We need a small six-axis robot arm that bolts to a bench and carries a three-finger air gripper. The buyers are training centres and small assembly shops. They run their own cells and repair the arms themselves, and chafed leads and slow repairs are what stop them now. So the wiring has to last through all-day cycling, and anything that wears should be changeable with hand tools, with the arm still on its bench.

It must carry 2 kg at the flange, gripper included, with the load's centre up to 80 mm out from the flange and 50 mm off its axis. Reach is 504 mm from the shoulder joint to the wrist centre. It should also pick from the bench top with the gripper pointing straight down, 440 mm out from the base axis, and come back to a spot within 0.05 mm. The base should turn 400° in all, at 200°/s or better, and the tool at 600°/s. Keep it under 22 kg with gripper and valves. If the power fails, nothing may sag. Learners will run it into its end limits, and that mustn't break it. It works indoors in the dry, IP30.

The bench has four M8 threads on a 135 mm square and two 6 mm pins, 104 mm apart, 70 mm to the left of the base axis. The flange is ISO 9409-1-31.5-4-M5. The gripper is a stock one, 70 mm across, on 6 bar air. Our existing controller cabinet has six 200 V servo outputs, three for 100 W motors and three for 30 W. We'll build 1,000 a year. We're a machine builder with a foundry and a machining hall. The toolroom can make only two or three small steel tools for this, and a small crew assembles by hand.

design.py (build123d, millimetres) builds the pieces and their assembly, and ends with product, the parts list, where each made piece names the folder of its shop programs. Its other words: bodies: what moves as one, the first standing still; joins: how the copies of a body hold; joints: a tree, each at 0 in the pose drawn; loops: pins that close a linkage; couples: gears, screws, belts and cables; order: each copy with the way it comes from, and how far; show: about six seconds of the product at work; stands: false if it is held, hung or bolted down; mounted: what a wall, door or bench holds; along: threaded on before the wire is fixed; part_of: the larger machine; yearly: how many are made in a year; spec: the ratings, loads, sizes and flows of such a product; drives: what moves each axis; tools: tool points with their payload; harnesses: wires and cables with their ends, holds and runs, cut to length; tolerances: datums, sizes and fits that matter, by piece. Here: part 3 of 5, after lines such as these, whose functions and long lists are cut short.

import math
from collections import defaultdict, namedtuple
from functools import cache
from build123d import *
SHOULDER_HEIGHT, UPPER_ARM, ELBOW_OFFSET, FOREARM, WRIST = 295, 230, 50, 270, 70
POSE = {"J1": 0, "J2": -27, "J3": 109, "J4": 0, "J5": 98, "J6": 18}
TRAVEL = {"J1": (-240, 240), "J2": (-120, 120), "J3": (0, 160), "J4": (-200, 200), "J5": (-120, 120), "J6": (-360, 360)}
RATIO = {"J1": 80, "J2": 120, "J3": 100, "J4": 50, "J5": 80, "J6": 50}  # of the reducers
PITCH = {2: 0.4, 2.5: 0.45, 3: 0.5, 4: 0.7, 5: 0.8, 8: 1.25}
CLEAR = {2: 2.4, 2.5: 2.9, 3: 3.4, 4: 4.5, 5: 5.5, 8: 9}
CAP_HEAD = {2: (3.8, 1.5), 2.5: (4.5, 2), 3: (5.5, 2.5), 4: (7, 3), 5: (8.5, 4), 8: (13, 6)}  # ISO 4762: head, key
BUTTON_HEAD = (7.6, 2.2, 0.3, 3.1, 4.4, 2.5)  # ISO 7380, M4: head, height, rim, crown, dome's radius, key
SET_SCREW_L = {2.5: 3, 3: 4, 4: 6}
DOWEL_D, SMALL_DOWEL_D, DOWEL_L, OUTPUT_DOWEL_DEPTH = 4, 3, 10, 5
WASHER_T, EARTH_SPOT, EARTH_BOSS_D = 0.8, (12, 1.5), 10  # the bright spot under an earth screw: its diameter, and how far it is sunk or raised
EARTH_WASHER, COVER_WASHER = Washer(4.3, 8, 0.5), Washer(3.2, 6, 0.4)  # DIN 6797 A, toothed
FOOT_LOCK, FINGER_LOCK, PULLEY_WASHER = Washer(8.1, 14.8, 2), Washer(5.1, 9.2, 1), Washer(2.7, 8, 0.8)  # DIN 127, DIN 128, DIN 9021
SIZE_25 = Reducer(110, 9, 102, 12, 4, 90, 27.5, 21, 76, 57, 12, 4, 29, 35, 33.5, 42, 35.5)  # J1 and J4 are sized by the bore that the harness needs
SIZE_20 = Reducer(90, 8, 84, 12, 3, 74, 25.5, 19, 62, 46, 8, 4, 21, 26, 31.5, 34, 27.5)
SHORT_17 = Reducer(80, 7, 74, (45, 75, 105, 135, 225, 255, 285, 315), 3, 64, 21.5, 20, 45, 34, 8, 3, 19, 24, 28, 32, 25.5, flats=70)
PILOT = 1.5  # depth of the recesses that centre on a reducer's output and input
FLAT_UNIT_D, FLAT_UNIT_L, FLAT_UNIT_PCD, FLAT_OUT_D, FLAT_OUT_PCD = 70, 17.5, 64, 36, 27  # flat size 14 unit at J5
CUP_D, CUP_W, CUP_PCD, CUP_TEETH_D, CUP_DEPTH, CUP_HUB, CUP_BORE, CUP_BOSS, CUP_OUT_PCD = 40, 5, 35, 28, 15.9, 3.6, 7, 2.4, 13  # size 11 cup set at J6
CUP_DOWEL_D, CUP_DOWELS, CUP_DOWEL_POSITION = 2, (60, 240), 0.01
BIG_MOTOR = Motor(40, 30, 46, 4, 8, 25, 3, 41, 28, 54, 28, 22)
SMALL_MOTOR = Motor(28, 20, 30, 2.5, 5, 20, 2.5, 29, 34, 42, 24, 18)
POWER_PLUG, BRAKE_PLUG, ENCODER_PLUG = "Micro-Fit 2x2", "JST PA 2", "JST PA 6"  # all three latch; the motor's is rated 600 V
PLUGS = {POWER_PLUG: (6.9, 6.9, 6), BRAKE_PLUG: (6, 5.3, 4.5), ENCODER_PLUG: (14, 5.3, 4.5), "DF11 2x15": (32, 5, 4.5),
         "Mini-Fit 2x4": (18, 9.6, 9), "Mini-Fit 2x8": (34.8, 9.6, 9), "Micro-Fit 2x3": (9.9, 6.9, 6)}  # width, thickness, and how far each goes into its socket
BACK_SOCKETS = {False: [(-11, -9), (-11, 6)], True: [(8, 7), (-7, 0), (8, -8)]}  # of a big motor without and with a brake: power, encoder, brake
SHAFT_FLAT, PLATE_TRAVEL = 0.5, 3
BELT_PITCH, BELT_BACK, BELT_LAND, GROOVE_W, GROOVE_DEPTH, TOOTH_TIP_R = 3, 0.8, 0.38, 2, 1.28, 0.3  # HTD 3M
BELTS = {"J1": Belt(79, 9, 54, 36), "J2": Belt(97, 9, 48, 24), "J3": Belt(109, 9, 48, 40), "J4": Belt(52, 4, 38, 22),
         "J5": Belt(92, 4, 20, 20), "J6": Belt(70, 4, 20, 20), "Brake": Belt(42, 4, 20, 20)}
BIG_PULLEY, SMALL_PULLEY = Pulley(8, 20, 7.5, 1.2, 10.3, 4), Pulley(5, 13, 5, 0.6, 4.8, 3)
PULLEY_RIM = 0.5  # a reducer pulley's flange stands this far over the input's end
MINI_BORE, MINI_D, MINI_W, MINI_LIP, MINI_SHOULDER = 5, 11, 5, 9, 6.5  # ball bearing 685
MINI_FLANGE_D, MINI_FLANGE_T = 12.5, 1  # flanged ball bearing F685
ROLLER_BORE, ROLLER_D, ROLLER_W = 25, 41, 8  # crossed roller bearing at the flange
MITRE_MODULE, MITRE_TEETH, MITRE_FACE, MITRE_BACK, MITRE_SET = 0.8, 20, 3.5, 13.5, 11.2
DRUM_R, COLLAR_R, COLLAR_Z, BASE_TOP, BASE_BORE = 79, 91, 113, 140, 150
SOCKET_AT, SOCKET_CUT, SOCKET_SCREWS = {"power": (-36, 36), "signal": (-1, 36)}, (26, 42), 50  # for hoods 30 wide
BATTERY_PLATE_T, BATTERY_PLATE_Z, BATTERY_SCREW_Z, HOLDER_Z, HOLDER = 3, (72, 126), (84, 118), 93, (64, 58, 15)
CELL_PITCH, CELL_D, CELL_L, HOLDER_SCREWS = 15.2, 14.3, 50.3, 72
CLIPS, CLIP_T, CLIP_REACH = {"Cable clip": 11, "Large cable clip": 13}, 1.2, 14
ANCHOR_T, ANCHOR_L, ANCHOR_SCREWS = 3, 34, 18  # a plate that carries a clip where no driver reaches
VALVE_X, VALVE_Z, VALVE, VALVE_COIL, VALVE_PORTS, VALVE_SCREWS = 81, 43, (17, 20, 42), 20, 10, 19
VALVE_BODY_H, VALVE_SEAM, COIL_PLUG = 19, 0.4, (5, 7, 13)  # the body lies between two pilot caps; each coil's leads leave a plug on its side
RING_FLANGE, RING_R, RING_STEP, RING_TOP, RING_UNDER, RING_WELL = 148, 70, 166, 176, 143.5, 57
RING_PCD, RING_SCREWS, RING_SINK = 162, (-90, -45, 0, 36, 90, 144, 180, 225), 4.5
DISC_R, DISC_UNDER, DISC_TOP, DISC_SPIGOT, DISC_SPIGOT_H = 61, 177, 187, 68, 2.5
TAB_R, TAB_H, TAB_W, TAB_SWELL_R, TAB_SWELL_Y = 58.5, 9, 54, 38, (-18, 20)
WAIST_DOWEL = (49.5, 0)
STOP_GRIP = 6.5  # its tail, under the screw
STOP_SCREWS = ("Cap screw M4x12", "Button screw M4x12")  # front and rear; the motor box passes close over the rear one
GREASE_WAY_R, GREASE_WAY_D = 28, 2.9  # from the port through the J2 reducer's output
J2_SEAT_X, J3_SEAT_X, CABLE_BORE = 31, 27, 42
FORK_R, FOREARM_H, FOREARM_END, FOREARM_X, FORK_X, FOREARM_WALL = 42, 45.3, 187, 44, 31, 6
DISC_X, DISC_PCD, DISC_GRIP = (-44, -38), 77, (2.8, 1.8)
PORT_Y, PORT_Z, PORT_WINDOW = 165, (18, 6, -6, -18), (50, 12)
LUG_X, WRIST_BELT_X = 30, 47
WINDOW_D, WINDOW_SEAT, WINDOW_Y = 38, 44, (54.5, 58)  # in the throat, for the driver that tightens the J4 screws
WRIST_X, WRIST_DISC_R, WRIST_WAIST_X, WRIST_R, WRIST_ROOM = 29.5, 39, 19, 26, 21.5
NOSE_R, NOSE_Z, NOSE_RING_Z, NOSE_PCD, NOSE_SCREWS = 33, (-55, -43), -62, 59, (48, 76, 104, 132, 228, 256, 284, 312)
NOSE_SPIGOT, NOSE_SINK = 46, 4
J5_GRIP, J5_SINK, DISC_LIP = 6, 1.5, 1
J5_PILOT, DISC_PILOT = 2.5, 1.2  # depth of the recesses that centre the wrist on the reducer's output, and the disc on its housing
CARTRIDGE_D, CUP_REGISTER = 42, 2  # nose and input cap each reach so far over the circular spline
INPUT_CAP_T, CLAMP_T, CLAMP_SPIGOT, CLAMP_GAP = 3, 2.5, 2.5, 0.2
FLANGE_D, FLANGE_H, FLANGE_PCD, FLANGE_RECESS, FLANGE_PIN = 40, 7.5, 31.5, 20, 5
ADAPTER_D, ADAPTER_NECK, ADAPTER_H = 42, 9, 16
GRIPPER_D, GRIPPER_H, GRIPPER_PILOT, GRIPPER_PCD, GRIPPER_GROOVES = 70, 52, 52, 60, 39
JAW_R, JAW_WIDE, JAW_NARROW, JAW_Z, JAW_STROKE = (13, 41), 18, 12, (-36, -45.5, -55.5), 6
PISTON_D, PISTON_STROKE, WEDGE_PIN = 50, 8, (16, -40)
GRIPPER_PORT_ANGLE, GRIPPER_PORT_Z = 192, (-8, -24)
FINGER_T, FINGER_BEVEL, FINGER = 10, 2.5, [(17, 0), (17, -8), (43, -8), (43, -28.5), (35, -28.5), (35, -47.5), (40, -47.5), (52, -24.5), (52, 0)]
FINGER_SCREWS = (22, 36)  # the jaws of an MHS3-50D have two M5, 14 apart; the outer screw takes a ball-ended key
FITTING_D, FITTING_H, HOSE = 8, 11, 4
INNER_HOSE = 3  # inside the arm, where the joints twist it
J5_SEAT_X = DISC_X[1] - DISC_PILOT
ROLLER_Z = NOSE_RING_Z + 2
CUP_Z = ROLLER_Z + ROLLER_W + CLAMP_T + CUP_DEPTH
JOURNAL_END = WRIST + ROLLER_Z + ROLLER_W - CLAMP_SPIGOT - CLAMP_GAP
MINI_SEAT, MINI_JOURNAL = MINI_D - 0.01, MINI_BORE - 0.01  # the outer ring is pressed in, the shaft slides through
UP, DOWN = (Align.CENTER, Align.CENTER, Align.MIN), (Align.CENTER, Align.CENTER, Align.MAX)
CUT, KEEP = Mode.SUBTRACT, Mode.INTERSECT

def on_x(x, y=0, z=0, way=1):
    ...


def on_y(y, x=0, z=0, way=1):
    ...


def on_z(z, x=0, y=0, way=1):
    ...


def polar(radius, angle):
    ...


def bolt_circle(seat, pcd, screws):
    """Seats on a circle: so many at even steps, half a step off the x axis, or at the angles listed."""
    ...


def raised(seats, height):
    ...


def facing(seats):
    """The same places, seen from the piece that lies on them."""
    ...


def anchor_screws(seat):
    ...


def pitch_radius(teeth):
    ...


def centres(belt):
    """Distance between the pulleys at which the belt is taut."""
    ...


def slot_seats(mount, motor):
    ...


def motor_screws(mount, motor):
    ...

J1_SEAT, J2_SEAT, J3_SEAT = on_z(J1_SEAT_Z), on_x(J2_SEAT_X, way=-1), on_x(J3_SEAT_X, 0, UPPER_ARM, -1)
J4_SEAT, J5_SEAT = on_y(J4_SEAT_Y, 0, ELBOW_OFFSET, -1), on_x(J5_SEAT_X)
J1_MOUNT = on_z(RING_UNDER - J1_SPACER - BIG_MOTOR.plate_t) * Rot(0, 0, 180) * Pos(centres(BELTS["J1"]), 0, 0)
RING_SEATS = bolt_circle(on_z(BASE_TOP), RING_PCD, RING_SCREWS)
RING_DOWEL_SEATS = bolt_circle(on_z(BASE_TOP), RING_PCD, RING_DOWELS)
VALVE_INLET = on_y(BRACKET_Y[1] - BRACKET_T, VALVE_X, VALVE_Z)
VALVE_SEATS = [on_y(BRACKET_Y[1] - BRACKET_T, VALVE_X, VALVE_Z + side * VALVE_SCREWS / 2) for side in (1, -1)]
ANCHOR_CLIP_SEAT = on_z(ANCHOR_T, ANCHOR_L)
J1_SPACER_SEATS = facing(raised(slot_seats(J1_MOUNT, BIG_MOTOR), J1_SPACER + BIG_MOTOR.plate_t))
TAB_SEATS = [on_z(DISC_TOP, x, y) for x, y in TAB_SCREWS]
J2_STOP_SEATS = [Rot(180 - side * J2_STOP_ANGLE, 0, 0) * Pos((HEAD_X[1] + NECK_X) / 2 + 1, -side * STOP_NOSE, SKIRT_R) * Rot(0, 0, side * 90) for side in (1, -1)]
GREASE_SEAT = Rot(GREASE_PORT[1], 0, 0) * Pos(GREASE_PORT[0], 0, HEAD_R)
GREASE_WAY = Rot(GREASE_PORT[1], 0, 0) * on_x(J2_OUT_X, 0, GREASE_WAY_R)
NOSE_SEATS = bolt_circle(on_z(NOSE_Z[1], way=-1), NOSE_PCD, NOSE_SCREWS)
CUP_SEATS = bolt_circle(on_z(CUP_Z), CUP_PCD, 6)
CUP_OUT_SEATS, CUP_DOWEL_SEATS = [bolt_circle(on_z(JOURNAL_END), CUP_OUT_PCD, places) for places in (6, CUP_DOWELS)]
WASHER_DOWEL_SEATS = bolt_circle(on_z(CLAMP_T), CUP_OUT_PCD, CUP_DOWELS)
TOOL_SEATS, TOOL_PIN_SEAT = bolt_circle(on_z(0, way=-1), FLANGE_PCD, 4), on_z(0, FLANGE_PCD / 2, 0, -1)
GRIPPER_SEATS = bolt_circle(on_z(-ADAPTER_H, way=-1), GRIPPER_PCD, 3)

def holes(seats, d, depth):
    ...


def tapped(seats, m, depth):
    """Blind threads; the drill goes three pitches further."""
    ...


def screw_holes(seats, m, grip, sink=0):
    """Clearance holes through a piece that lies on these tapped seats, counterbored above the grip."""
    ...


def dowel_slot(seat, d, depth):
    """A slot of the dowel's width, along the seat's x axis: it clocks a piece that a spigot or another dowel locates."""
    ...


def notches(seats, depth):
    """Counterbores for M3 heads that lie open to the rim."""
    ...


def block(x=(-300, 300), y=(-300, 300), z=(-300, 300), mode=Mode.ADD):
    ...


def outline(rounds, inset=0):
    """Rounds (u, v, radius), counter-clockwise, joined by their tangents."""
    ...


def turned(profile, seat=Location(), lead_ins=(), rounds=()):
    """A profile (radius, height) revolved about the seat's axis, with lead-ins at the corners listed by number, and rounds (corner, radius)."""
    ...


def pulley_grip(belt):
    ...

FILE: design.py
def make_input_cap():
    """Its hub lies between the flanges of the pinion shaft's two bearings, which so hold the shaft both ways."""
    under, rim = CUP_Z + CUP_W, CARTRIDGE_D / 2 - 0.1
    top, floor = -MITRE_BACK - MINI_FLANGE_T, -MITRE_BACK - 2 * MINI_W + MINI_FLANGE_T
    with BuildPart() as cap:
        add(turned([(CUP_TEETH_D / 2 + 0.5, under), (CUP_D / 2, under), (CUP_D / 2, under - CUP_REGISTER), (rim, under - CUP_REGISTER), (rim, under + INPUT_CAP_T),
                    (9.5, under + INPUT_CAP_T), (9.5, top), (MINI_SEAT / 2, top), (MINI_SEAT / 2, floor),
                    (7, floor), (7, under + 0.6), (CUP_TEETH_D / 2 + 0.5, under + 0.6)], lead_ins=[2, 4, 7, 8]))
        screw_holes(raised(CUP_SEATS, CUP_W), 2.5, INPUT_CAP_T)
    return cap.part


def make_nose():
    low, high = NOSE_Z
    clamp, spigot = ROLLER_Z + ROLLER_W, CARTRIDGE_D / 2 - 0.01
    with BuildPart() as nose:
        add(turned([(NOSE_SPIGOT / 2, low), (NOSE_R, low), (NOSE_R, high), (spigot, high), (spigot, CUP_Z + CUP_REGISTER), (CUP_D / 2, CUP_Z + CUP_REGISTER),
                    (CUP_D / 2, CUP_Z), (15, CUP_Z), (15, clamp + 3), (18, clamp + 3), (18, clamp), (NOSE_SPIGOT / 2, clamp)], lead_ins=[0, 4, 5]))
        block(x=(-WRIST_X, WRIST_X), mode=KEEP)
        screw_holes(NOSE_SEATS, 3, high - low)
        tapped(CUP_SEATS, 2.5, 5)
    return nose.part


def make_bearing_ring():
    """It stays 0.1 short of the nose, so that its screws clamp the bearing's outer ring."""
    spigot, top, face = NOSE_SPIGOT / 2 - 0.02, ROLLER_Z + ROLLER_W - 0.1, NOSE_Z[0] - 0.1
    with BuildPart() as ring:
        add(turned([(19, NOSE_RING_Z), (NOSE_R, NOSE_RING_Z), (NOSE_R, face), (spigot, face), (spigot, top), (ROLLER_D / 2, top),
                    (ROLLER_D / 2, ROLLER_Z), (19, ROLLER_Z)], lead_ins=[1, 4, 5]))
        block(x=(-WRIST_X, WRIST_X), mode=KEEP)
        screw_holes(NOSE_SEATS, 3, NOSE_Z[1] - NOSE_RING_Z)
        notches(raised(NOSE_SEATS, NOSE_Z[1] - NOSE_RING_Z - NOSE_SINK), NOSE_SINK)
    return ring.part


def make_tool_flange():
    """Its journal stays CLAMP_GAP short of the clamp washer, so that the screws clamp the bearing's inner ring; two dowels carry the torque."""
    seat, journal = WRIST + ROLLER_Z, ROLLER_BORE / 2 - 0.005
    with BuildPart() as flange:
        add(turned([(0, 6), (FLANGE_RECESS / 2, 6), (FLANGE_RECESS / 2, 0), (FLANGE_D / 2, 0), (FLANGE_D / 2, FLANGE_H), (18.6, FLANGE_H), (18.6, seat - 0.4),
                    (14.5, seat - 0.4), (14.5, seat), (journal, seat), (journal, JOURNAL_END), (0, JOURNAL_END)], lead_ins=[2, 3, 10]))
        holes(TOOL_SEATS, 5, 6.5)
        holes(TOOL_SEATS, 5 - PITCH[5], 7.9)
        holes([TOOL_PIN_SEAT], FLANGE_PIN, 5)
        tapped(CUP_OUT_SEATS, 2.5, 5.5)
        holes(CUP_DOWEL_SEATS, CUP_DOWEL_D, 1.5 * CUP_DOWEL_D)
    return flange.part


def make_clamp_washer():
    """Centred in the bearing's inner ring, on which it lies at z = 0, it centres the flexspline."""
    spigot, pilot = ROLLER_BORE / 2 - 0.005, CUP_BORE / 2 - 0.005
    with BuildPart() as washer:
        add(turned([(0, -CLAMP_SPIGOT), (spigot, -CLAMP_SPIGOT), (spigot, 0), (14.5, 0), (14.5, CLAMP_T), (pilot, CLAMP_T), (pilot, CLAMP_T + 2), (0, CLAMP_T + 2)], lead_ins=[1, 6]))
        screw_holes(bolt_circle(on_z(-CLAMP_SPIGOT), CUP_OUT_PCD, 6), 2.5, CLAMP_SPIGOT + CLAMP_T)
        holes(WASHER_DOWEL_SEATS, CUP_DOWEL_D, CLAMP_SPIGOT + CLAMP_T)
    return washer.part


# ======== Gripper
ADAPTER_GRIP = 10.8
ADAPTER_SLOT_SEAT, ADAPTER_SLOT_DEPTH = facing([TOOL_PIN_SEAT])[0], 6  # for the flange's pin


def make_adapter():
    spigot, pilot = FLANGE_RECESS / 2 - 0.01, GRIPPER_PILOT / 2 - 0.02
    with BuildPart() as adapter:
        add(turned([(0, -ADAPTER_H - PILOT), (pilot, -ADAPTER_H - PILOT), (pilot, -ADAPTER_H), (GRIPPER_D / 2, -ADAPTER_H), (GRIPPER_D / 2, -ADAPTER_NECK),
                    (ADAPTER_D / 2, -ADAPTER_NECK), (ADAPTER_D / 2, 0), (spigot, 0), (spigot, 4), (0, 4)], lead_ins=[1, 6, 8], rounds=[(4, 2)]))
        screw_holes(TOOL_SEATS, 5, ADAPTER_GRIP, ADAPTER_H + PILOT - ADAPTER_GRIP)
        dowel_slot(ADAPTER_SLOT_SEAT, FLANGE_PIN, ADAPTER_SLOT_DEPTH)
        holes(GRIPPER_SEATS, 4, ADAPTER_H - ADAPTER_NECK)
    return adapter.part


def finger_side():
    with BuildSketch(Plane.XZ) as side:
        Polygon(*FINGER, align=None)
        fillet(side.vertices().sort_by_distance(FINGER[-1])[0], 4)
        fillet([side.vertices().sort_by_distance(corner)[0] for corner in FINGER[2:4]], 2.2)
    return side.sketch


def make_finger():
    with BuildPart() as finger:
        extrude(finger_side(), FINGER_T / 2, both=True)
        chamfer([edge for edge in finger.edges().filter_by(Axis.Z) if round(edge.center().X) == FINGER[4][0]], FINGER_BEVEL)
        holes([on_z(0, r) for r in FINGER_SCREWS], CLEAR[5], -FINGER[1][1])
    return finger.part


# ======== Bought: reducers
def reducer_housing(unit):
    with BuildPart() as housing:
        add(turned([(unit.shaft / 2 + 0.05, -unit.depth), (unit.body / 2 - 0.01, -unit.depth), (unit.body / 2 - 0.01, 0), (unit.flange / 2, 0),
                    (unit.flange / 2, unit.flange_t), (unit.body / 2, unit.flange_t), (unit.body / 2, unit.out_z - 2.5),
                    (unit.out_d / 2 + 0.05, unit.out_z - 2.5), (unit.out_d / 2 + 0.05, 4), (unit.shaft / 2 + 0.05, 4)], lead_ins=[1, 6]))
        screw_holes(bolt_circle(on_z(0), unit.pcd, unit.screws), unit.m, unit.flange_t)
        if unit.flats:
            block(x=(-unit.flats / 2, unit.flats / 2), mode=KEEP)
    return housing.part


def output_threads(unit):
    return bolt_circle(on_z(unit.out_z), unit.out_pcd, unit.out_screws), unit.out_m, 3 * unit.out_m


J4_OUTPUT_DOWEL, J5_OUTPUT_DOWEL = on_z(SHORT_17.out_z, SHORT_17.out_pcd / 2), on_z(FLAT_UNIT_L, FLAT_OUT_PCD / 2)


def reducer_output(unit):
    with BuildPart() as output:
        add(turned([(unit.shaft / 2 + 0.05, 4.05), (unit.out_d / 2 - 0.01, 4.05), (unit.out_d / 2 - 0.01, unit.out_z), (unit.shaft / 2 + 0.05, unit.out_z)], lead_ins=[2]))
        holes(*output_threads(unit))
        if unit is SIZE_20:
            holes(facing([J2_SEAT.inverse() * GREASE_WAY]), GREASE_WAY_D, unit.out_z)
        if unit is SHORT_17:
            holes([J4_OUTPUT_DOWEL], SMALL_DOWEL_D, OUTPUT_DOWEL_DEPTH)
    return output.part


def input_threads(unit):
    return bolt_circle(on_z(-unit.in_z, way=-1), unit.in_pcd, 4), 3, unit.in_z - unit.depth - 0.1


def reducer_input(unit):
    end, collar, rim = unit.out_z - 0.5, -unit.depth - 0.1, unit.in_d / 2 - 0.01
    with BuildPart() as shaft:
        add(turned([(unit.bore / 2, -unit.in_z), (rim, -unit.in_z), (rim, collar), (unit.shaft / 2, collar), (unit.shaft / 2, end), (unit.bore / 2, end)], lead_ins=[1]))
        holes(*input_threads(unit))
    return shaft.part


FLAT_HOUSING_THREADS = bolt_circle(on_z(0, way=-1), FLAT_UNIT_PCD, 8), 3, 8
FLAT_OUTPUT_THREADS = bolt_circle(on_z(FLAT_UNIT_L), FLAT_OUT_PCD, 6), 3, 7
FLAT_INPUT_END = 0.3 - WRIST_BELT_X - J5_SEAT_X  # short of the pulley's washer
FLAT_INPUT_THREAD = [on_z(FLAT_INPUT_END, way=-1)], 2.5, 6.5


def make_j5_reducer_housing():
    rim, end, output = FLAT_UNIT_D / 2 - 0.01, FLAT_UNIT_L - J5_PILOT - 0.5, FLAT_OUT_D / 2 + 0.05
    with BuildPart() as housing:
        add(turned([(14.05, 0), (rim, 0), (rim, end), (output, end), (output, 8), (14.05, 8)], lead_ins=[1, 2]))
        holes(*FLAT_HOUSING_THREADS)
    return housing.part


def make_j5_reducer_output():
    with BuildPart() as output:
        add(turned([(MINI_LIP / 2, 8.05), (FLAT_OUT_D / 2 - 0.01, 8.05), (FLAT_OUT_D / 2 - 0.01, FLAT_UNIT_L), (MINI_LIP / 2, FLAT_UNIT_L)], lead_ins=[2]))
        holes([J5_OUTPUT_DOWEL], SMALL_DOWEL_D, OUTPUT_DOWEL_DEPTH)
        holes(*FLAT_OUTPUT_THREADS)
    return output.part


def make_j5_wave_generator():
    """Its shaft runs in a bearing at each side; the pulley clamps it in the outer one, and it floats in the other."""
    end, tip, r, collar = FLAT_INPUT_END, FLAT_UNIT_L + MINI_W, MINI_JOURNAL / 2, MINI_SHOULDER / 2
    outer, inner = DISC_X[0] + DISC_LIP + MINI_W - J5_SEAT_X, FLAT_UNIT_L - 0.2
    with BuildPart() as shaft:
        add(turned([(0, end), (r, end), (r, outer), (collar, outer), (collar, 2.05), (14, 2.05), (14, 8), (collar, 8), (collar, inner), (r, inner), (r, tip), (0, tip)], lead_ins=[1, 10]))
        block(x=(MINI_BORE / 2 - SHAFT_FLAT, 5), z=(end, outer - MINI_W), mode=CUT)
        holes(*FLAT_INPUT_THREAD)
    return shaft.part


def make_j6_circular_spline():
    with BuildPart() as spline:
        Cylinder(CUP_D / 2 - 0.01, CUP_W, align=UP)
        Hole(CUP_TEETH_D / 2 + 0.05)
        screw_holes(bolt_circle(on_z(0), CUP_PCD, 6), 2.5, CUP_W)
    return spline.part


def make_j6_flexspline():
    r, top = CUP_TEETH_D / 2, CUP_DEPTH + CUP_W
    with BuildPart() as cup:
        add(turned([(CUP_BORE / 2, 0), (8.75, 0), (8.75, CUP_BOSS - 0.4), (r, CUP_BOSS - 0.4), (r, top), (r - 0.4, top), (r - 0.4, CUP_BOSS), (CUP_BORE / 2, CUP_BOSS)]))
        screw_holes(bolt_circle(on_z(0), CUP_OUT_PCD, 6), 2.5, CUP_BOSS)
        holes(bolt_circle(on_z(CUP_BOSS), CUP_OUT_PCD, CUP_DOWELS), CUP_DOWEL_D, CUP_BOSS)
    return cup.part


def set_thread(z, m, r):
    """The thread of a set screw that lies along x, in a hub of this radius."""
    return [on_x(r, 0, z)], m, r - 1.5


WAVE_THREAD = set_thread(CUP_W + 1.6, 2.5, 6.25)


def make_j6_wave_generator():
    r, cam = MINI_BORE / 2, CUP_TEETH_D / 2 - 0.45
    with BuildPart() as generator:
        add(turned([(r, 0), (cam, 0), (cam, CUP_W), (6.25, CUP_W), (6.25, CUP_W + CUP_HUB), (r, CUP_W + CUP_HUB)], lead_ins=[1]))
        holes(*WAVE_THREAD)
    return generator.part


# ======== Bought: motors and brake. The flange lies on z = 0
def motor_threads(motor):
    return motor_screws(on_z(0), motor), motor.m, 2 * motor.m


def motor_length(motor, braked=False):
    return motor.stator_l + motor.encoder_l + (motor.brake_l if braked else 0)


def power_socket(motor, braked=False):
    """Its seat and its plug: at the back of the big motors, on the side of the small ones."""
    if motor is BIG_MOTOR:
        return on_z(-motor_length(motor, braked), *BACK_SOCKETS[braked][0], -1), POWER_PLUG
    return on_y(motor.square / 2, 0, 6 - motor.stator_l), POWER_PLUG


def encoder_socket(motor, braked=False):
    if motor is BIG_MOTOR:
        return on_z(-motor_length(motor, braked), *BACK_SOCKETS[braked][1], -1) * Rot(0, 0, 90), ENCODER_PLUG
    return on_y(motor.square / 2, 0, -6 - motor.stator_l), ENCODER_PLUG


BRAKE_SOCKET = on_y(SMALL_MOTOR.square / 2, 0, 6 - SMALL_MOTOR.brake_l), BRAKE_PLUG
MOTOR_BRAKE_SOCKET = on_z(-motor_length(BIG_MOTOR, True), *BACK_SOCKETS[True][2], -1), BRAKE_PLUG


def socket(seat, plug):
    width, thickness, depth = PLUGS[plug]
    with Locations(seat):
        Box(width + 0.2, thickness + 0.2, depth, align=DOWN, mode=CUT)


def motor_case(motor, top, length, corner):
    with BuildPart() as case:
        with Locations((0, 0, top)):
            Box(motor.square, motor.square, length, align=DOWN)
        chamfer(case.edges().filter_by(Axis.Z), corner)
    return case.part


def stator(motor, length, plug=None):
    with BuildPart() as case:
        add(motor_case(motor, 0, length, motor.square / 16))
        Cylinder(motor.pilot / 2, motor.plate_t - 0.5, align=UP)
        holes([on_z(motor.plate_t)], motor.shaft + 0.1, length + motor.plate_t - 1)
        holes([on_z(-5)], motor.square / 2 + 0.6, length - 10)
        holes(*motor_threads(motor))
        if plug:
            socket(*plug)
    return case.part


def rotor(motor, length, shaft_l):
    r, core = motor.shaft / 2, motor.square / 4
    with BuildPart() as shaft:
        add(turned([(0, 1.5 - length), (r, 1.5 - length), (r, 5.05 - length), (core, 5.05 - length), (core, -5.05), (r, -5.05), (r, shaft_l), (0, shaft_l)], lead_ins=[6]))
        block(x=(r - SHAFT_FLAT, 10), z=(motor.plate_t + 1, shaft_l), mode=CUT)
    return shaft.part


def make_motor_brake():
    return motor_case(BIG_MOTOR, -BIG_MOTOR.stator_l, BIG_MOTOR.brake_l, 4)


def encoder(motor, braked=False):
    with BuildPart() as case:
        add(motor_case(motor, motor.encoder_l - motor_length(motor, braked), motor.encoder_l, motor.square / 7))
        fillet(case.faces().sort_by(Axis.Z)[0].edges(), 1)
        socket(*encoder_socket(motor, braked))
        if motor is BIG_MOTOR:
            socket(*power_socket(motor, braked))
        if braked:
            socket(*MOTOR_BRAKE_SOCKET)
    return case.part


# ======== Bought: belts, pulleys, gears and bearings
def timing_belt(belt):
    """Round the driven pulley at the origin and the driver on the x axis."""
    r1, r2, span, sink = pitch_radius(belt.driven), pitch_radius(belt.driver), centres(belt), BELT_LAND + 0.25
    leave = math.degrees(math.acos((r1 - r2) / span))
    wrap, run = math.radians(180 - leave) * r1, math.sqrt(span ** 2 - (r1 - r2) ** 2)
    teeth = []
    for k in range(belt.teeth):
        s = min(k, belt.teeth - k) * BELT_PITCH
        if s < wrap:
            at = Vector(polar(r1 - sink, 180 - math.degrees(s / r1)))
        elif s < wrap + run:
            at = Vector(polar(r1 - sink, leave)) + polar(s - wrap, leave - 90)
        else:
            at = Vector(span, 0) + polar(r2 - sink, leave - math.degrees((s - wrap - run) / r2))
        teeth.append((at.X, at.Y if 2 * k <= belt.teeth else -at.Y))
    with BuildPart() as band:
        with BuildSketch():
            add(outline([(0, 0, r1), (span, 0, r2)], -BELT_BACK))
            add(outline([(0, 0, r1), (span, 0, r2)], BELT_LAND), mode=CUT)
            with Locations(*teeth):
                Circle(GROOVE_W / 2 - 0.15)
        extrude(amount=belt.width / 2, both=True)
    return band.part


def hub_middle(kind, rows):
    """The hub lies below so many flanged rows of teeth; a plain pulley has none."""
    return -kind.face / 2 - kind.hub_l / 2 - (rows * (kind.face + kind.flange_t) - kind.face if rows else 0)


def pulley_thread(kind, rows):
    return set_thread(hub_middle(kind, rows), kind.set_m, kind.hub / 2)


def toothed_rim(teeth, z0, z1):
    tip = pitch_radius(teeth) - BELT_LAND
    with BuildPart() as rim:
        with BuildSketch(Plane.XY.offset(z0)):
            Circle(tip)
            with PolarLocations(tip - GROOVE_DEPTH + 2, teeth):
                SlotOverall(4, GROOVE_W, mode=CUT)
        extrude(amount=z1 - z0)
    return rim.part


def motor_pulley(kind, teeth, rows):
    """The middle of its outer belt lies on z = 0, and its hub, which has the set screw, points down."""
    row = kind.face + kind.flange_t
    with BuildPart() as pulley:
        add(toothed_rim(teeth, row / 2 - rows * row, row / 2))
        with Locations(*[(0, 0, row / 2 - k * row) for k in range(rows + 1)]):
            Cylinder(pitch_radius(teeth) - BELT_LAND + 2, kind.flange_t)
        with Locations((0, 0, hub_middle(kind, rows))):
            Cylinder(kind.hub / 2, kind.hub_l)
        Hole(kind.bore / 2)
        holes(*pulley_thread(kind, rows))
    return pulley.part


MOTOR_PULLEYS = {"Pulley 36 teeth": (BIG_PULLEY, BELTS["J1"].driver, 1), "Pulley 24 teeth": (BIG_PULLEY, BELTS["J2"].driver, 1),
                 "Pulley 40 teeth": (BIG_PULLEY, BELTS["J3"].driver, 1), "Pulley 22 teeth": (SMALL_PULLEY, BELTS["J4"].driver, 1),
                 "Double pulley": (SMALL_PULLEY, BELTS["J5"].driver, 2), "Small pulley": (SMALL_PULLEY, BELTS["J6"].driver, 1)}
PLAIN_TEETH_Z, PLAIN_THREAD = (-SMALL_PULLEY.face / 2, SMALL_PULLEY.face / 2 + SMALL_PULLEY.flange_t), pulley_thread(SMALL_PULLEY, 0)


def make_plain_pulley():
    """It has no flanges, so that the belt slides on; the motor's pulley guides the belt."""
    with BuildPart() as pulley:
        add(toothed_rim(BELTS["J6"].driven, *PLAIN_TEETH_Z))
        with Locations((0, 0, hub_middle(SMALL_PULLEY, 0))):
            Cylinder(SMALL_PULLEY.hub / 2, SMALL_PULLEY.hub_l)
        Hole(SMALL_PULLEY.bore / 2)
        holes(*PLAIN_THREAD)
    return pulley.part


def make_j5_input_pulley():
    """Its D-bore takes the shaft's flat; a sunk screw in the shaft's end draws its nose against the bearing."""
    nose = WRIST_BELT_X + DISC_X[0] + DISC_LIP
    with BuildPart() as pulley:
        add(toothed_rim(BELTS["J5"].driven, *PLAIN_TEETH_Z))
        Cylinder(MINI_SHOULDER / 2, nose, align=DOWN)
        holes([on_z(PLAIN_TEETH_Z[1])], PULLEY_WASHER.outside + 0.5, PLAIN_TEETH_Z[1])
        with BuildSketch():
            Circle(MINI_BORE / 2)
            with Locations((MINI_BORE - SHAFT_FLAT + 0.01, 0)):
                Rectangle(MINI_BORE, MINI_BORE, mode=CUT)
        extrude(amount=-nose, mode=CUT)
    return pulley.part


MITRE_THREAD = set_thread(MITRE_SET, 2.5, 6)


def make_mitre_gear():
    """The apex of its pitch cone is the origin."""
    pitch, root = MITRE_MODULE * MITRE_TEETH / 2, 1.25 * MITRE_MODULE
    toe = 1 - MITRE_FACE / (pitch * math.sqrt(2))
    r, z = pitch - root / math.sqrt(2), pitch + root / math.sqrt(2)
    flank = [(0.74, -root - 0.2), (0.58, 0), (0.25, MITRE_MODULE)]  # half thickness at root, pitch cone and tip
    with BuildPart() as tooth:
        for size in (1, toe):
            with BuildSketch(Plane((size * pitch, 0, size * pitch), x_dir=(0, -1, 0), z_dir=(1, 0, 1))):
                with BuildLine():
                    right = ThreePointArc(*[(size * u, size * v) for u, v in flank])
                    left = ThreePointArc(*[(-size * u, size * v) for u, v in flank])
                    Line(right @ 0, left @ 0)
                    Line(right @ 1, left @ 1)
                make_face()
        loft()
    with BuildPart() as gear:
        add(turned([(MINI_BORE / 2, toe * z + 0.5), (toe * r - 0.5, toe * z + 0.5), (toe * r, toe * z), (r, z), (6, z + r - 6), (6, MITRE_BACK - 0.5),
                    (MINI_SHOULDER / 2, MITRE_BACK - 0.5), (MINI_SHOULDER / 2, MITRE_BACK), (MINI_BORE / 2, MITRE_BACK)]))
        with PolarLocations(0, MITRE_TEETH):
            add(tooth.part)
        holes(*MITRE_THREAD)
    return gear.part


def ring(inner, outer, width, edge=True):
    with BuildPart() as body:
        add(turned([(inner / 2, 0), (outer / 2, 0), (outer / 2, width), (inner / 2, width)], lead_ins=range(4) if edge else ()))
    return body.part


def bearing_ring(bore_d, outside, width, part):
    """The inner ring with its raceway, or the outer one; the row of rollers or balls, and the seals, are drawn as one with the outer."""
    land, pitch, play = (outside - bore_d) / 6, (outside + bore_d) / 4, 0.04
    seal, lip, ball = bore_d / 2 + land + play, pitch + land / 2, 0.8 * land
    with BuildPart() as race:
        if part == "inner":
            add(ring(bore_d, bore_d + 2 * land, width))
            with Locations((0, 0, width / 2)):
                Torus(pitch, ball + play, mode=CUT)
        else:
            add(turned([(lip, 0), (outside / 2, 0), (outside / 2, width), (lip, width), (lip, width - 0.3), (seal, width - 0.3), (seal, 0.3), (lip, 0.3)], lead_ins=[1, 2]))
            with Locations((0, 0, width / 2)):
                Torus(pitch, ball)
    return race.part


def make_pinion_bearing_outer_ring():
    with BuildPart() as race:
        add(bearing_ring(MINI_BORE, MINI_D, MINI_W, "outer"))
        add(ring(MINI_LIP, MINI_FLANGE_D, MINI_FLANGE_T, False))
    return race.part


# ======== Bought: fasteners
def shank(m, length):
    return turned([(0, -length), (0.38 * m, -length), (m / 2, 0.12 * m - length), (m / 2, 0), (0, 0)])


def hexagon(across, z0, z1):
    with BuildPart() as bar:
        with BuildSketch(Plane.XY.offset(z0)):
            RegularPolygon(across / 2, 6, major_radius=False)
        extrude(amount=z1 - z0)
    return bar.part


def cap_screw(m, length):
    head, key = CAP_HEAD[m]
    with BuildPart() as screw:
        Cylinder(head / 2, m, align=UP)
        chamfer(screw.edges().sort_by(Axis.Z)[-1], m / 10)
        add(shank(m, length))
        add(hexagon(key, 0.45 * m, m), mode=CUT)
    return screw.part


def button_screw(length):
    head, height, rim, crown, dome, key = BUTTON_HEAD
    with BuildPart() as screw:
        with BuildSketch(Plane.XZ):
            with BuildLine():
                sides = Polyline((crown / 2, height), (0, height), (0, 0), (head / 2, 0), (head / 2, rim))
                RadiusArc(sides @ 1, sides @ 0, -dome)
            make_face()
        revolve(axis=Axis.Z)
        add(shank(4, length))
        add(hexagon(key, 0.4 * height, height), mode=CUT)
    return screw.part


def cover_screw(length):
    with BuildPart() as screw:
        Cylinder(2.8, 2.4, align=UP)
        fillet(screw.edges().sort_by(Axis.Z)[-1], 1.3)
        add(shank(3, length))
        with Locations((0, 0, 2.4)):
            Box(3, 0.7, 3, mode=CUT)
            Box(0.7, 3, 3, mode=CUT)
    return screw.part


def set_screw(m, length):
    with BuildPart() as screw:
        add(shank(m, length))
        add(hexagon(m / 2, -0.4 * length, 0), mode=CUT)
    return screw.part


def dowel(d):
    with BuildPart() as pin:
        Cylinder(d / 2, DOWEL_L, align=UP)
        chamfer(pin.edges().filter_by(GeomType.CIRCLE), d / 10)
    return pin.part


def spacer(m, length):
    with BuildPart() as post:
        add(hexagon(CAP_HEAD[m][0], 0, length))
        add(shank(m, 2 * m))
        holes([on_z(length)], m, min(2 * m, length - 1))
    return post.part


def spring_washer(size):
    with BuildPart() as washer:
        add(ring(*size))
        with Locations(Pos(size.outside / 2, 0, size.t / 2) * Rot(20, 0, 0)):
            Box(size.outside, size.t / 2, 3 * size.t, mode=CUT)
    return washer.part


def toothed_washer(size):
    with BuildPart() as washer:
        add(ring(*size, False))
        with PolarLocations(size.outside / 2, 8):
            Box(size.outside / 4, 0.15 * size.outside, 2, mode=CUT)
    return washer.part


def make_panel_nut():
    with BuildPart() as nut:
        add(hexagon(13, 0, 4))
        add(turned([(4, 0), (6.5, 0), (7.6, 0.85), (7.6, 3.15), (6.5, 4), (4, 4)]), mode=KEEP)
    return nut.part


def make_blind_grommet():
    """Its head lies on z = 0."""
    hole, grip = WINDOW_D / 2, WINDOW_Y[1] - WINDOW_Y[0]
    with BuildPart() as grommet:
        add(turned([(0, 0), (hole - 2, 0), (hole - 2, -grip - 1.3), (hole, -grip - 1.3), (hole + 1.5, -grip), (hole, -grip), (hole, 0),
                    (hole + 2.5, 0), (hole + 2, 1.5), (0, 1.5)]))
    return grommet.part


def clip_eye(name):
    return Pos(-CLIP_REACH, 0, CLIPS[name] / 2 + CLIP_T)


def cable_clip(name):
    with BuildPart() as clip:
        block((-CLIP_REACH, 0), (-5, 5), (0, 2 * CLIP_T))
        Cylinder(5, 2 * CLIP_T, align=UP)
        with Locations(clip_eye(name) * Rot(90, 0, 0)):
            Cylinder(CLIPS[name] / 2 + CLIP_T, 10)
            Cylinder(CLIPS[name] / 2, 10, mode=CUT)
        screw_holes([on_z(0)], 4, 2 * CLIP_T)
    return clip.part


# ======== Bought: sockets and cells. A panel's outer face lies on z = 0
PANEL_SOCKET, EAR_T, SOCKET_EARTH_AT = (-12, 14), 3, (-6.2, -14)  # its inner and outer ends
PANEL_PLUGS = {"power1": ("power", (-6.2, 6), "Mini-Fit 2x4"), "power2": ("power", (6.2, 0), "Mini-Fit 2x8"),
               "brakes": ("signal", (-6, -8), "Micro-Fit 2x3"), "signal": ("signal", (6, 0), "DF11 2x15")}
ROUND_SOCKET, UNION = (-10, 9), (-12, 9)  # their inner and outer ends


def socket_back(at):
    return on_z(PANEL_SOCKET[0], *at, -1) * Rot(0, 0, 90)


def panel_socket(name):
    """A metal shell. The machine cable's hood is as wide as its flange, and is screwed from behind to the jack posts on its ears."""
    (width, height), (back, mouth) = SOCKET_CUT, PANEL_SOCKET
    with BuildPart() as shell:
        with BuildSketch():
            RectangleRounded(width + 4, SOCKET_SCREWS + 7, 3)
        extrude(amount=EAR_T)
        with BuildSketch(Plane.XY.offset(back)):
            RectangleRounded(width - 0.4, height - 0.4, 1.5)
        extrude(amount=mouth - back)
        block((2 - width / 2, width / 2 - 2), (2 - height / 2, height / 2 - 2), (EAR_T, mouth), CUT)
        screw_holes([on_z(0, 0, side * SOCKET_SCREWS / 2) for side in (1, -1)], 3, EAR_T)
        for owner, at, plug in PANEL_PLUGS.values():
            if owner == name:
                socket(socket_back(at), plug)
    return shell.part


def make_round_socket():
    back, mouth = ROUND_SOCKET
    with BuildPart() as shell:
        add(turned([(0, back), (4, back), (4, 0), (5.5, 0), (5.5, 2.5), (4.7, 2.5), (4.7, mouth), (3.5, mouth), (3.5, mouth - 7), (0, mouth - 7)], lead_ins=[1, 6]))
    return shell.part

def make_battery_holder():
    width, length, height = HOLDER
    with BuildPart() as holder:
        Box(width, length, height, align=UP)
        with BuildSketch():
            SlotCenterToCenter(HOLDER_SCREWS, 7)
        extrude(amount=EAR_T)
        with Locations(*CELL_SEATS):
            Cylinder(CELL_D / 2 + 0.15, CELL_L, align=UP, mode=CUT)
        with Locations(*[(seat.position.X, 0, height) for seat in CELL_SEATS]):
            Box(CELL_D - 0.8, CELL_L, CELL_D, mode=CUT)
        screw_holes([on_z(0, side * HOLDER_SCREWS / 2) for side in (1, -1)], 3, EAR_T)
    return holder.part


CELL_SEATS = [on_y(-CELL_L / 2, (k - 1.5) * CELL_PITCH, 1.5 + CELL_D / 2) for k in range(4)]


def make_cell():
    with BuildPart() as cell:
        add(turned([(0, 0), (CELL_D / 2, 0), (CELL_D / 2, CELL_L - 1.2), (2.55, CELL_L - 1.2), (2.55, CELL_L), (0, CELL_L)], lead_ins=[1, 2]))
    return cell.part


# ======== Bought: air
def make_bulkhead_union():
    back, front = UNION
    with BuildPart() as union:
        add(turned([(0, back), (4, back), (4, front), (0, front)], lead_ins=[1, 2]))
        add(hexagon(11, 0, 4))
        Hole(INNER_HOSE / 2)
        holes([on_z(front)], HOSE, front)
    return union.part


def push_in_fitting(hose):
    r = FITTING_D / 2
    with BuildPart() as fitting:
        add(turned([(1.25, -3.5), (2.5, -3.5), (2.5, 0), (r, 0), (r, FITTING_H - 2), (2.8, FITTING_H - 2), (2.8, FITTING_H - 1), (r - 0.2, FITTING_H - 1),
                    (r - 0.2, FITTING_H), (hose / 2, FITTING_H), (hose / 2, 2), (1.25, 2)], lead_ins=[1, 4]))
    return fitting.part


ELBOW_MOUTH = on_x(13, 0, 6)


def make_push_in_elbow():
    with BuildPart() as fitting:
        Cylinder(FITTING_D / 2, 10.5, align=UP)
        add(shank(5, 3.5))
        with Locations(ELBOW_MOUTH):
            Cylinder(FITTING_D / 2 - 0.2, 13, align=DOWN)
        holes([ELBOW_MOUTH], HOSE, 14.5)
        holes([on_z(6)], 2.5, 10)
    return fitting.part


SPARE_PORT_Z, SPARE_TIE_X, SPARE_END_X = sum(PORT_Z[2:]) / 2, 66, 72


def make_spare_hose():
    """Folded and tied, it shuts the two ports that aren't used."""
    port, fold, mouth = PORT_Z[2] - SPARE_PORT_Z, HOSE / 2 + 0.1, FOREARM_X + FITTING_H
    with BuildPart() as hose:
        with BuildLine() as path:
            for side in (1, -1):
                Line((FOREARM_X + 2, side * port), (mouth + 0.5, side * port))
                bend = TangentArc((mouth + 0.5, side * port), ((mouth + SPARE_TIE_X - 1) / 2, side * (port + fold) / 2), tangent=(1, 0))
                TangentArc(bend @ 1, (SPARE_TIE_X - 1.5, side * fold), tangent=bend % 1)
                Line((SPARE_TIE_X - 1.5, side * fold), (SPARE_END_X, side * fold))
            CenterArc((SPARE_END_X, 0), fold, -90, 180)
        with BuildSketch(Plane(on_x(FOREARM_X + 2, port))):
            Circle(HOSE / 2)
            Circle(1.25, mode=CUT)
        sweep(path=path.wire())
    return hose.part


def make_cable_tie():
    with BuildPart() as tie:
        with BuildSketch():
            SlotCenterToCenter(HOSE + 0.2, HOSE + 2)
            with Locations((HOSE + 2.5, 0)):
                RectangleRounded(4, 4.5, 0.8)
            SlotCenterToCenter(HOSE + 0.2, HOSE, mode=CUT)
        extrude(amount=1.25, both=True)
    return tie.part


VALVE_Y = VALVE_INLET.position.Y - VALVE[1] / 2
VALVE_OUTLETS = [on_x(VALVE_X + VALVE[0] / 2, VALVE_Y + i * VALVE[1] / 4, VALVE_Z + k * VALVE_PORTS / 2) for i in (1, -1) for k in (1, -1)]
COIL_SEATS = [on_z(VALVE_Z + k * VALVE[2] / 2, VALVE_X, VALVE_Y, k) for k in (1, -1)]
COIL_LEADS = [seat * on_x(VALVE[0] / 2 + COIL_PLUG[0], side * VALVE[1] / 4, VALVE_COIL - 6) for seat in COIL_SEATS for side in (1, -1)]


def valve_pair(height, inset=0):
    """Two valves, or their coils, side by side."""
    with BuildPart() as pair:
        with BuildSketch():
            with GridLocations(0, VALVE[1] / 2, 1, 2):
                RectangleRounded(VALVE[0], VALVE[1] / 2, 0.8)
            Rectangle(VALVE[0] - 2 * inset, VALVE[1] - 2 * inset, mode=KEEP)
        extrude(amount=height)
    return pair.part


COIL_SCREWS, COIL_GRIP = [on_z(0, 5, side * VALVE[1] / 4) for side in (1, -1)], VALVE_COIL - 4
COIL_THREADS = [seat * screw for seat in COIL_SEATS for screw in COIL_SCREWS], 2, 5


def make_valve_coils():
    with BuildPart() as coils:
        add(valve_pair(VALVE_COIL))
        with Locations(*[(VALVE[0] / 2, side * VALVE[1] / 4, VALVE_COIL - 2) for side in (1, -1)]):
            Box(*COIL_PLUG, align=(Align.MIN, Align.CENTER, Align.MAX))
        screw_holes(COIL_SCREWS, 2, COIL_GRIP, VALVE_COIL - COIL_GRIP)
    return coils.part


def make_valve_block():
    with BuildPart() as valves:
        add(Pos(VALVE_X, VALVE_Y, VALVE_Z - VALVE[2] / 2) * valve_pair(VALVE[2], VALVE_SEAM))
        add(Pos(VALVE_X, VALVE_Y, VALVE_Z - VALVE_BODY_H / 2) * valve_pair(VALVE_BODY_H))
        add([seat * valve_pair((VALVE[2] - VALVE_BODY_H) / 2 - VALVE_SEAM) for seat in facing(COIL_SEATS)])
        holes(VALVE_OUTLETS + [VALVE_INLET], 5, 4.5)
        holes(VALVE_OUTLETS, 2.5, VALVE[0] / 2)
        holes([VALVE_INLET], 2.5, 0.75 * VALVE[1])
        holes([on_z(VALVE_Z + 7, VALVE_X, VALVE_Y + side * VALVE[1] / 4) for side in (1, -1)], 3, 14)
        holes(VALVE_SEATS, 3, 5)
        holes(*COIL_THREADS)
    return valves.part


# The gripper is drawn from its top face
JAW_ANGLES, GRIPPER_GRIP, CHAMBER, ROD_D, FIN_T = (0, 120, 240), 44, (-5, -27), 12, 5
GRIPPER_PORTS = [Rot(0, 0, GRIPPER_PORT_ANGLE) * on_x(GRIPPER_D / 2 - 0.5, 0, z) for z in GRIPPER_PORT_Z]
JAW_THREADS = [on_z(JAW_Z[2], r, way=-1) for r in FINGER_SCREWS], 5, 9


def wedge(t, top, bottom, play=0):
    """One of the piston's fins, or with play the room for it."""
    edge = [(WEDGE_PIN[0] + 5 + play + (z - WEDGE_PIN[1]) * JAW_STROKE / PISTON_STROKE, z) for z in (bottom, top)]
    with BuildPart() as fin:
        with BuildSketch(Plane.XZ):
            Polygon((0, top), (0, bottom), *edge, align=None)
        extrude(amount=t / 2 + play, both=True)
    return fin.part


def make_gripper_body():
    r = GRIPPER_D / 2
    with BuildPart() as guide:
        block((0, r), (-JAW_WIDE / 2, JAW_WIDE / 2), JAW_Z[:2])
        block((0, r), (-JAW_NARROW / 2, JAW_NARROW / 2), JAW_Z[1:])
        block((0, 24.5), (-FIN_T / 2 - 0.2, FIN_T / 2 + 0.2), (JAW_Z[0], JAW_Z[0] + PISTON_STROKE - 0.4))
    with BuildPart() as body:
        add(turned([(0, -GRIPPER_H), (r, -GRIPPER_H), (r, 0), (GRIPPER_PILOT / 2, 0), (GRIPPER_PILOT / 2, -2), (0, -2)], lead_ins=[1, 2]))
        with PolarLocations(0, 3):
            add(guide.part, mode=CUT)
        holes([on_z(CHAMBER[0])], PISTON_D, CHAMBER[0] - CHAMBER[1])
        holes([on_z(CHAMBER[1])], ROD_D + 0.1, GRIPPER_H)
        screw_holes(raised(GRIPPER_SEATS, -ADAPTER_H), 4, GRIPPER_GRIP, GRIPPER_H - GRIPPER_GRIP)
        holes(bolt_circle(on_z(0), GRIPPER_D - 3, (GRIPPER_GROOVES, -GRIPPER_GROOVES)), 5, GRIPPER_H)  # grooves for switches
        holes(facing(GRIPPER_PORTS), FITTING_D + 1, 1)
        holes(GRIPPER_PORTS, 5, 4.5)
        holes(GRIPPER_PORTS, 2.5, 12)
    return body.part


def make_gripper_piston():
    low, high = CHAMBER[1], CHAMBER[0] - PISTON_STROKE
    with BuildPart() as fin:
        add(wedge(FIN_T, JAW_Z[0] - 0.5, -52))
        with BuildSketch(Plane.XZ):
            SlotCenterPoint((WEDGE_PIN[0] - JAW_STROKE / 2, WEDGE_PIN[1] - PISTON_STROKE / 2), WEDGE_PIN, 4.06)
        extrude(amount=FIN_T, both=True, mode=CUT)
    with BuildPart() as piston:
        add(turned([(0, -52), (ROD_D / 2, -52), (ROD_D / 2, low), (10, low), (10, low + 4.5), (PISTON_D / 2 - 0.03, low + 4.5),
                    (PISTON_D / 2 - 0.03, high - 4.5), (10, high - 4.5), (10, high), (0, high)]))
        with PolarLocations(0, 3):
            add(fin.part)
    return piston.part


def make_gripper_jaw():
    with BuildPart() as jaw:
        block(JAW_R, (0.03 - JAW_WIDE / 2, JAW_WIDE / 2 - 0.03), (JAW_Z[0] - 0.03, JAW_Z[1] + 0.03))
        block(JAW_R, (0.2 - JAW_NARROW / 2, JAW_NARROW / 2 - 0.2), (JAW_Z[1] + 1, JAW_Z[2]))
        add(wedge(FIN_T, JAW_Z[0], -52.5, 0.3), mode=CUT)
        with Locations(on_y(0, *WEDGE_PIN)):
            Cylinder(2, FIN_T + 2)
        holes(*JAW_THREADS)
    return jaw.part


BASE = Location()
SHOULDER = Rot(0, 0, POSE["J1"]) * Pos(0, 0, SHOULDER_HEIGHT)
ARM = SHOULDER * Rot(POSE["J2"], 0, 0)
ELBOW = ARM * Pos(0, 0, UPPER_ARM) * Rot(POSE["J3"] - 90, 0, 0)
FORE = ELBOW * Pos(0, -FOREARM, ELBOW_OFFSET) * Rot(0, -POSE["J4"], 0)
HAND = FORE * Rot(POSE["J5"] - 90, 0, 0)
TOOL = HAND * Pos(0, 0, -WRIST) * Rot(0, 0, POSE["J6"] - 90)
GRIPPER = TOOL * Pos(0, 0, -ADAPTER_H)
FLIP = Rot(180, 0, 0)

PLACES, BODIES, JOINS, JOINTS, COUPLES, ORDER, HOLDS = defaultdict(list), {"base": []}, [], [], [], [], {}


def point(place):
    return [round(v, 3) for v in place.position]


def way(place, axis="z"):
    return [round(v, 5) for v in getattr(place, axis + "_axis").direction]


def fit(name, body, *places):
    """Sets copies of a piece on a body, and gives their names."""
    first = len(PLACES[name]) + 1
    copies = [f"{name}-{first + k}" for k in range(len(places))]
    PLACES[name] += places
    BODIES.setdefault(body, []).extend(copies)
    return copies


def put(copies, seat, travel=60):
    """The step in which these copies come down the seat's z axis."""
    return [{"put": copies, "from": way(seat), "travel": travel}]


def lay(name, body, *places, travel=60):
    """Fits copies that come down their own z axis, in one step for each direction."""
    steps = {}
    for copy, place in zip(fit(name, body, *places), places):
        steps.setdefault(tuple(way(place)), put([], place, travel)[0])["put"].append(copy)
    return list(steps.values())


def screws(name, body, frame, seats, grip):
    return lay(name, body, *[frame * seat for seat in raised(seats, grip)])


def tuck(name, body, place, lift, side):
    """A piece under an overhang: it comes from the side, and then down its z axis."""
    return [{"put": fit(name, body, place), "path": [[lift * v for v in way(place)], [60 * v for v in way(side)]]}]


def along(frame, *moves):
    """A path of straight moves, given in this frame."""
    return [[round(v, 3) for v in (frame * Pos(*move)).position - frame.position] for move in moves]


def group(name, *steps):
    """A sub-assembly that is built aside."""
    ORDER.append({"group": name, "steps": sum(steps, [])})
    return ["@" + name]


def then(*steps):
    ORDER.extend(sum(steps, []))


def last(name):
    return f"{name}-{len(PLACES[name])}"


def hinge(name, on, seat, moves=None):
    joint = {"name": name, "type": "hinge", "on": on, "moves": moves or name, "at": point(seat), "axis": way(seat)}
    if name in TRAVEL:
        joint["range"] = [end - POSE[name] for end in TRAVEL[name]]
    JOINTS.append(joint)


def locked(name, body, place, thread, shaft_d, side=Location()):
    """A wheel on its shaft, with a set screw on the shaft's flat."""
    (seat,), m, _ = thread
    top = on_x(shaft_d / 2 - SHAFT_FLAT + SET_SCREW_L[m], 0, seat.position.Z)
    return put(fit(name, body, place), place * side, 30) + lay(f"Set screw M{m}", body, place * top, travel=20)


def plain_pulley(body, place):
    return locked("Plain pulley", body, place, PLAIN_THREAD, SMALL_PULLEY.bore)


def bearing(name, inner_body, outer_body, place, housing=None, journal=None):
    """One of its rings may be pressed into a housing or on a journal; that is done on the loose piece, under a press."""
    rings = fit(name + " inner ring", inner_body, place) + fit(name + " outer ring", outer_body, place)
    JOINS.extend([copy, holder, "press"] for copy, holder in zip(rings, (journal, housing)) if holder)
    return rings


MOTORS = {}  # for each axis: stator, rotor, encoder, where the motor sits, its size, and whether it has a brake


def motor_set(axis, body, mount, belt_place, size, pulley, plate=None, turn=0):
    """A motor with its plate and pulley, ready to be screwed on."""
    motor, spins, place = SMALL_MOTOR if size == "30 W" else BIG_MOTOR, axis + " rotor", mount * Rot(0, 0, turn)
    parts = fit(size + " stator", body, place) + fit(size + " rotor", spins, belt_end(axis, mount, belt_place)) + fit(size + " encoder", body, place)
    braked = "braked" in size
    MOTORS[axis] = (*parts, place, motor, braked)
    if braked:
        parts = parts + fit("Motor brake", body, place)
    hinge(spins, body, mount)
    kind, _, rows = MOTOR_PULLEYS[pulley]
    wheel = belt_end(axis, mount, belt_place) * Pos(0, 0, (mount.inverse() * belt_place).position.Z)
    return group(axis + " motor", put(parts, mount),
                 lay(plate or ("Small motor plate" if motor is SMALL_MOTOR else "Large motor plate"), body, mount),
                 screws("Cap screw M2.5x6" if motor is SMALL_MOTOR else "Cap screw M4x8", body, BASE, motor_screws(place, motor), motor.plate_t),
                 locked(pulley, spins, wheel, pulley_thread(kind, rows), motor.shaft))


def belt_end(axis, mount, belt_place):
    """The motor's shaft, turned so that its pulley's grooves meet the belt's teeth."""
    belt = BELTS[axis]
    return Plane(mount.position, belt_place.x_axis.direction, mount.z_axis.direction).location * Rot(0, 0, belt.teeth % 2 * 180 / belt.driver)


def belt_on(axis, body, place, follows, drive, between):
    copies = fit(axis + " belt", body, place)
    COUPLES.append({"follows": follows, "drive": drive, "between": between, "belt": copies[0]})
    return [{"put": copies, "in_place": "wound"}]  # an endless belt is slipped over its pulleys while the motor is loose


def reducer_set(axis, size, unit, seat, angle, housing_body, output_body, pulley, ratio):
    """A hollow reducer with its pulley; gives the steps that screw it on, and the place of its belt."""
    spins, shaft = axis + " input", seat * Rot(0, 0, angle)
    wheel = shaft * FLIP * Pos(0, 0, unit.in_z)
    parts = fit(f"{size} reducer housing", housing_body, seat) + fit(f"{size} reducer output", output_body, OUTPUTS[axis]) + fit(f"{size} reducer input", spins, shaft)
    hinge(spins, housing_body, AXES[axis])
    COUPLES.append({"follows": spins, "drive": axis, "ratio": ratio, "between": [parts[2], parts[1]], "unit": True})
    built = group(axis + " reducer", put(parts, seat), lay(pulley, spins, wheel),
                  screws("Cap screw M3x10", spins, wheel, bolt_circle(on_z(0), unit.in_pcd, 4), pulley_grip(BELTS[axis])))
    steps = put(built, seat, 70) + screws("Cap screw M4x16" if unit.m == 4 else "Cap screw M3x14", housing_body, BASE, bolt_circle(seat, unit.pcd, unit.screws), unit.flange_t)
    return steps, wheel * Pos(0, 0, PULLEY_RIM + 0.25 + BELTS[axis].width / 2)


def plate_screws(body, mount, motor):
    return screws("Cap screw M4x10", body, BASE, slot_seats(mount, motor), motor.plate_t)


def washered(name, body, frame, seats, grip):
    return screws("Washer M4", body, frame, seats, grip) + screws(name, body, frame, seats, grip + WASHER_T)


EARTHS = {}  # for each earthing point: its screw and its seat


def earth_screw(name, body, seat):
    """On bright metal, with a toothed washer and no thread-locker."""
    steps = lay("Earth washer", body, seat) + screws("Earth screw", body, BASE, [seat], EARTH_WASHER.t)
    EARTHS[name] = last("Earth screw"), seat
    return steps


def clip(hold, name, body, seat):
    """A clip that holds the arm's harness."""
    steps = lay(name, body, seat)
    HOLDS[hold] = {"by": last(name), "at": point(seat * clip_eye(name)), "along": way(seat, "y"), "after": last(name)}
    return steps


def anchor(hold, name, body, seat, angle, path):
    """The clip is closed round the harness on its plate, outside the casting; the plate is then drawn in, and screwed on with a straight driver."""
    eye = seat * ANCHOR_CLIP_SEAT * Rot(0, 0, angle)
    built = group(hold + " anchor", lay("Harness anchor", body, seat), clip(hold, name, body, eye), washered("Cap screw M4x6", body, BASE, [eye], 2 * CLIP_T))
    HOLDS[hold]["after"] = built[0]
    return [{"put": built, "path": path}] + screws("Cap screw M4x12", body, BASE, anchor_screws(seat), ANCHOR_T)


def panel_part(name, body, seats, thickness):
    """Sockets or unions through a plate, each with its nut behind it."""
    return lay(name, body, *seats) + lay("Panel nut", body, *raised(facing(seats), thickness))


def dowels(body, holder, seats, depth, d=DOWEL_D):
    steps = lay(f"Dowel {d}", body, *raised(seats, -depth))
    JOINS.extend([copy, holder, "press"] for copy in steps[0]["put"])
    return steps


LEFT, RIGHT = on_x(0), on_x(0, way=-1)
AXES = {"J1": on_z(DISC_UNDER), "J2": SHOULDER * LEFT, "J3": ELBOW * LEFT, "J4": ELBOW * J4_SEAT, "J5": FORE * LEFT, "J6": TOOL}
OUTPUTS = {"J1": J1_SEAT * Rot(0, 0, POSE["J1"]), "J2": SHOULDER * J2_SEAT, "J3": ELBOW * on_x(J3_SEAT_X, way=-1), "J4": ELBOW * J4_SEAT * Rot(0, 0, POSE["J4"])}
LINKS = ["base", "shoulder", "upper arm", "elbow", "forearm", "wrist", "hand"]
for k, (axis, seat) in enumerate(AXES.items()):
    hinge(axis, LINKS[k], seat, LINKS[k + 1])


def build_base():
    reducer, belt = reducer_set("J1", "J1", SIZE_25, J1_SEAT, 180, "base", "shoulder", "J1 reducer pulley", -RATIO["J1"])
    motor = motor_set("J1", "base", J1_MOUNT, belt, "100 W", "Pulley 36 teeth")
    top = DISC_TOP + DISC_SPIGOT_H
    drive = group("J1 drive", lay("Top ring", "base", BASE), reducer, lay("Long spacer", "base", *J1_SPACER_SEATS), put(motor, FLIP),
                  screws("Cap screw M4x8", "base", BASE, facing(slot_seats(J1_MOUNT, BIG_MOTOR)), 0),
                  belt_on("J1", "base", belt, "J1 rotor", "J1 input", [last("Pulley 36 teeth"), last("J1 reducer pulley")]),
                  lay("Waist disc", "shoulder", BASE), screws("Cap screw M4x20", "shoulder", BASE, bolt_circle(on_z(top), SIZE_25.out_pcd, SIZE_25.out_screws), 0),
                  lay("J1 cable tube", "shoulder", on_z(top), travel=90))
    JOINS.append(["J1 cable tube-1", "Waist disc-1", "glue"])
    then([{"put": fit("Base", "base", BASE)}], dowels("base", "Base-1", RING_DOWEL_SEATS, DOWEL_L / 2), [{"put": drive, "path": [[0, 0, 6], [3, 0, 0], [0, 0, 130]]}],
         screws("Cap screw M5x12", "base", BASE, RING_SEATS, RING_FLANGE - BASE_TOP - RING_SINK),
         dowels("shoulder", "Waist disc-1", [on_z(DISC_TOP, *WAIST_DOWEL)], DOWEL_L / 2),
         lay("Shoulder", "shoulder", SHOULDER), screws("Cap screw M4x16", "shoulder", BASE, TAB_SEATS[:4], TAB_H),
         *[tuck("Cap screw M4x16", "shoulder", seat, 18, on_y(0, way=seat.position.Y)) for seat in raised(TAB_SEATS[4:], TAB_H)],
         *[tuck("Stop block", "shoulder", SHOULDER * seat, 2, LEFT) + tuck(screw, "shoulder", SHOULDER * seat * Pos(0, 0, STOP_GRIP), 14.5, LEFT)
           for seat, screw in zip(J2_STOP_SEATS, STOP_SCREWS)],
         screws("Set screw M4", "shoulder", SHOULDER, [GREASE_SEAT], -1))
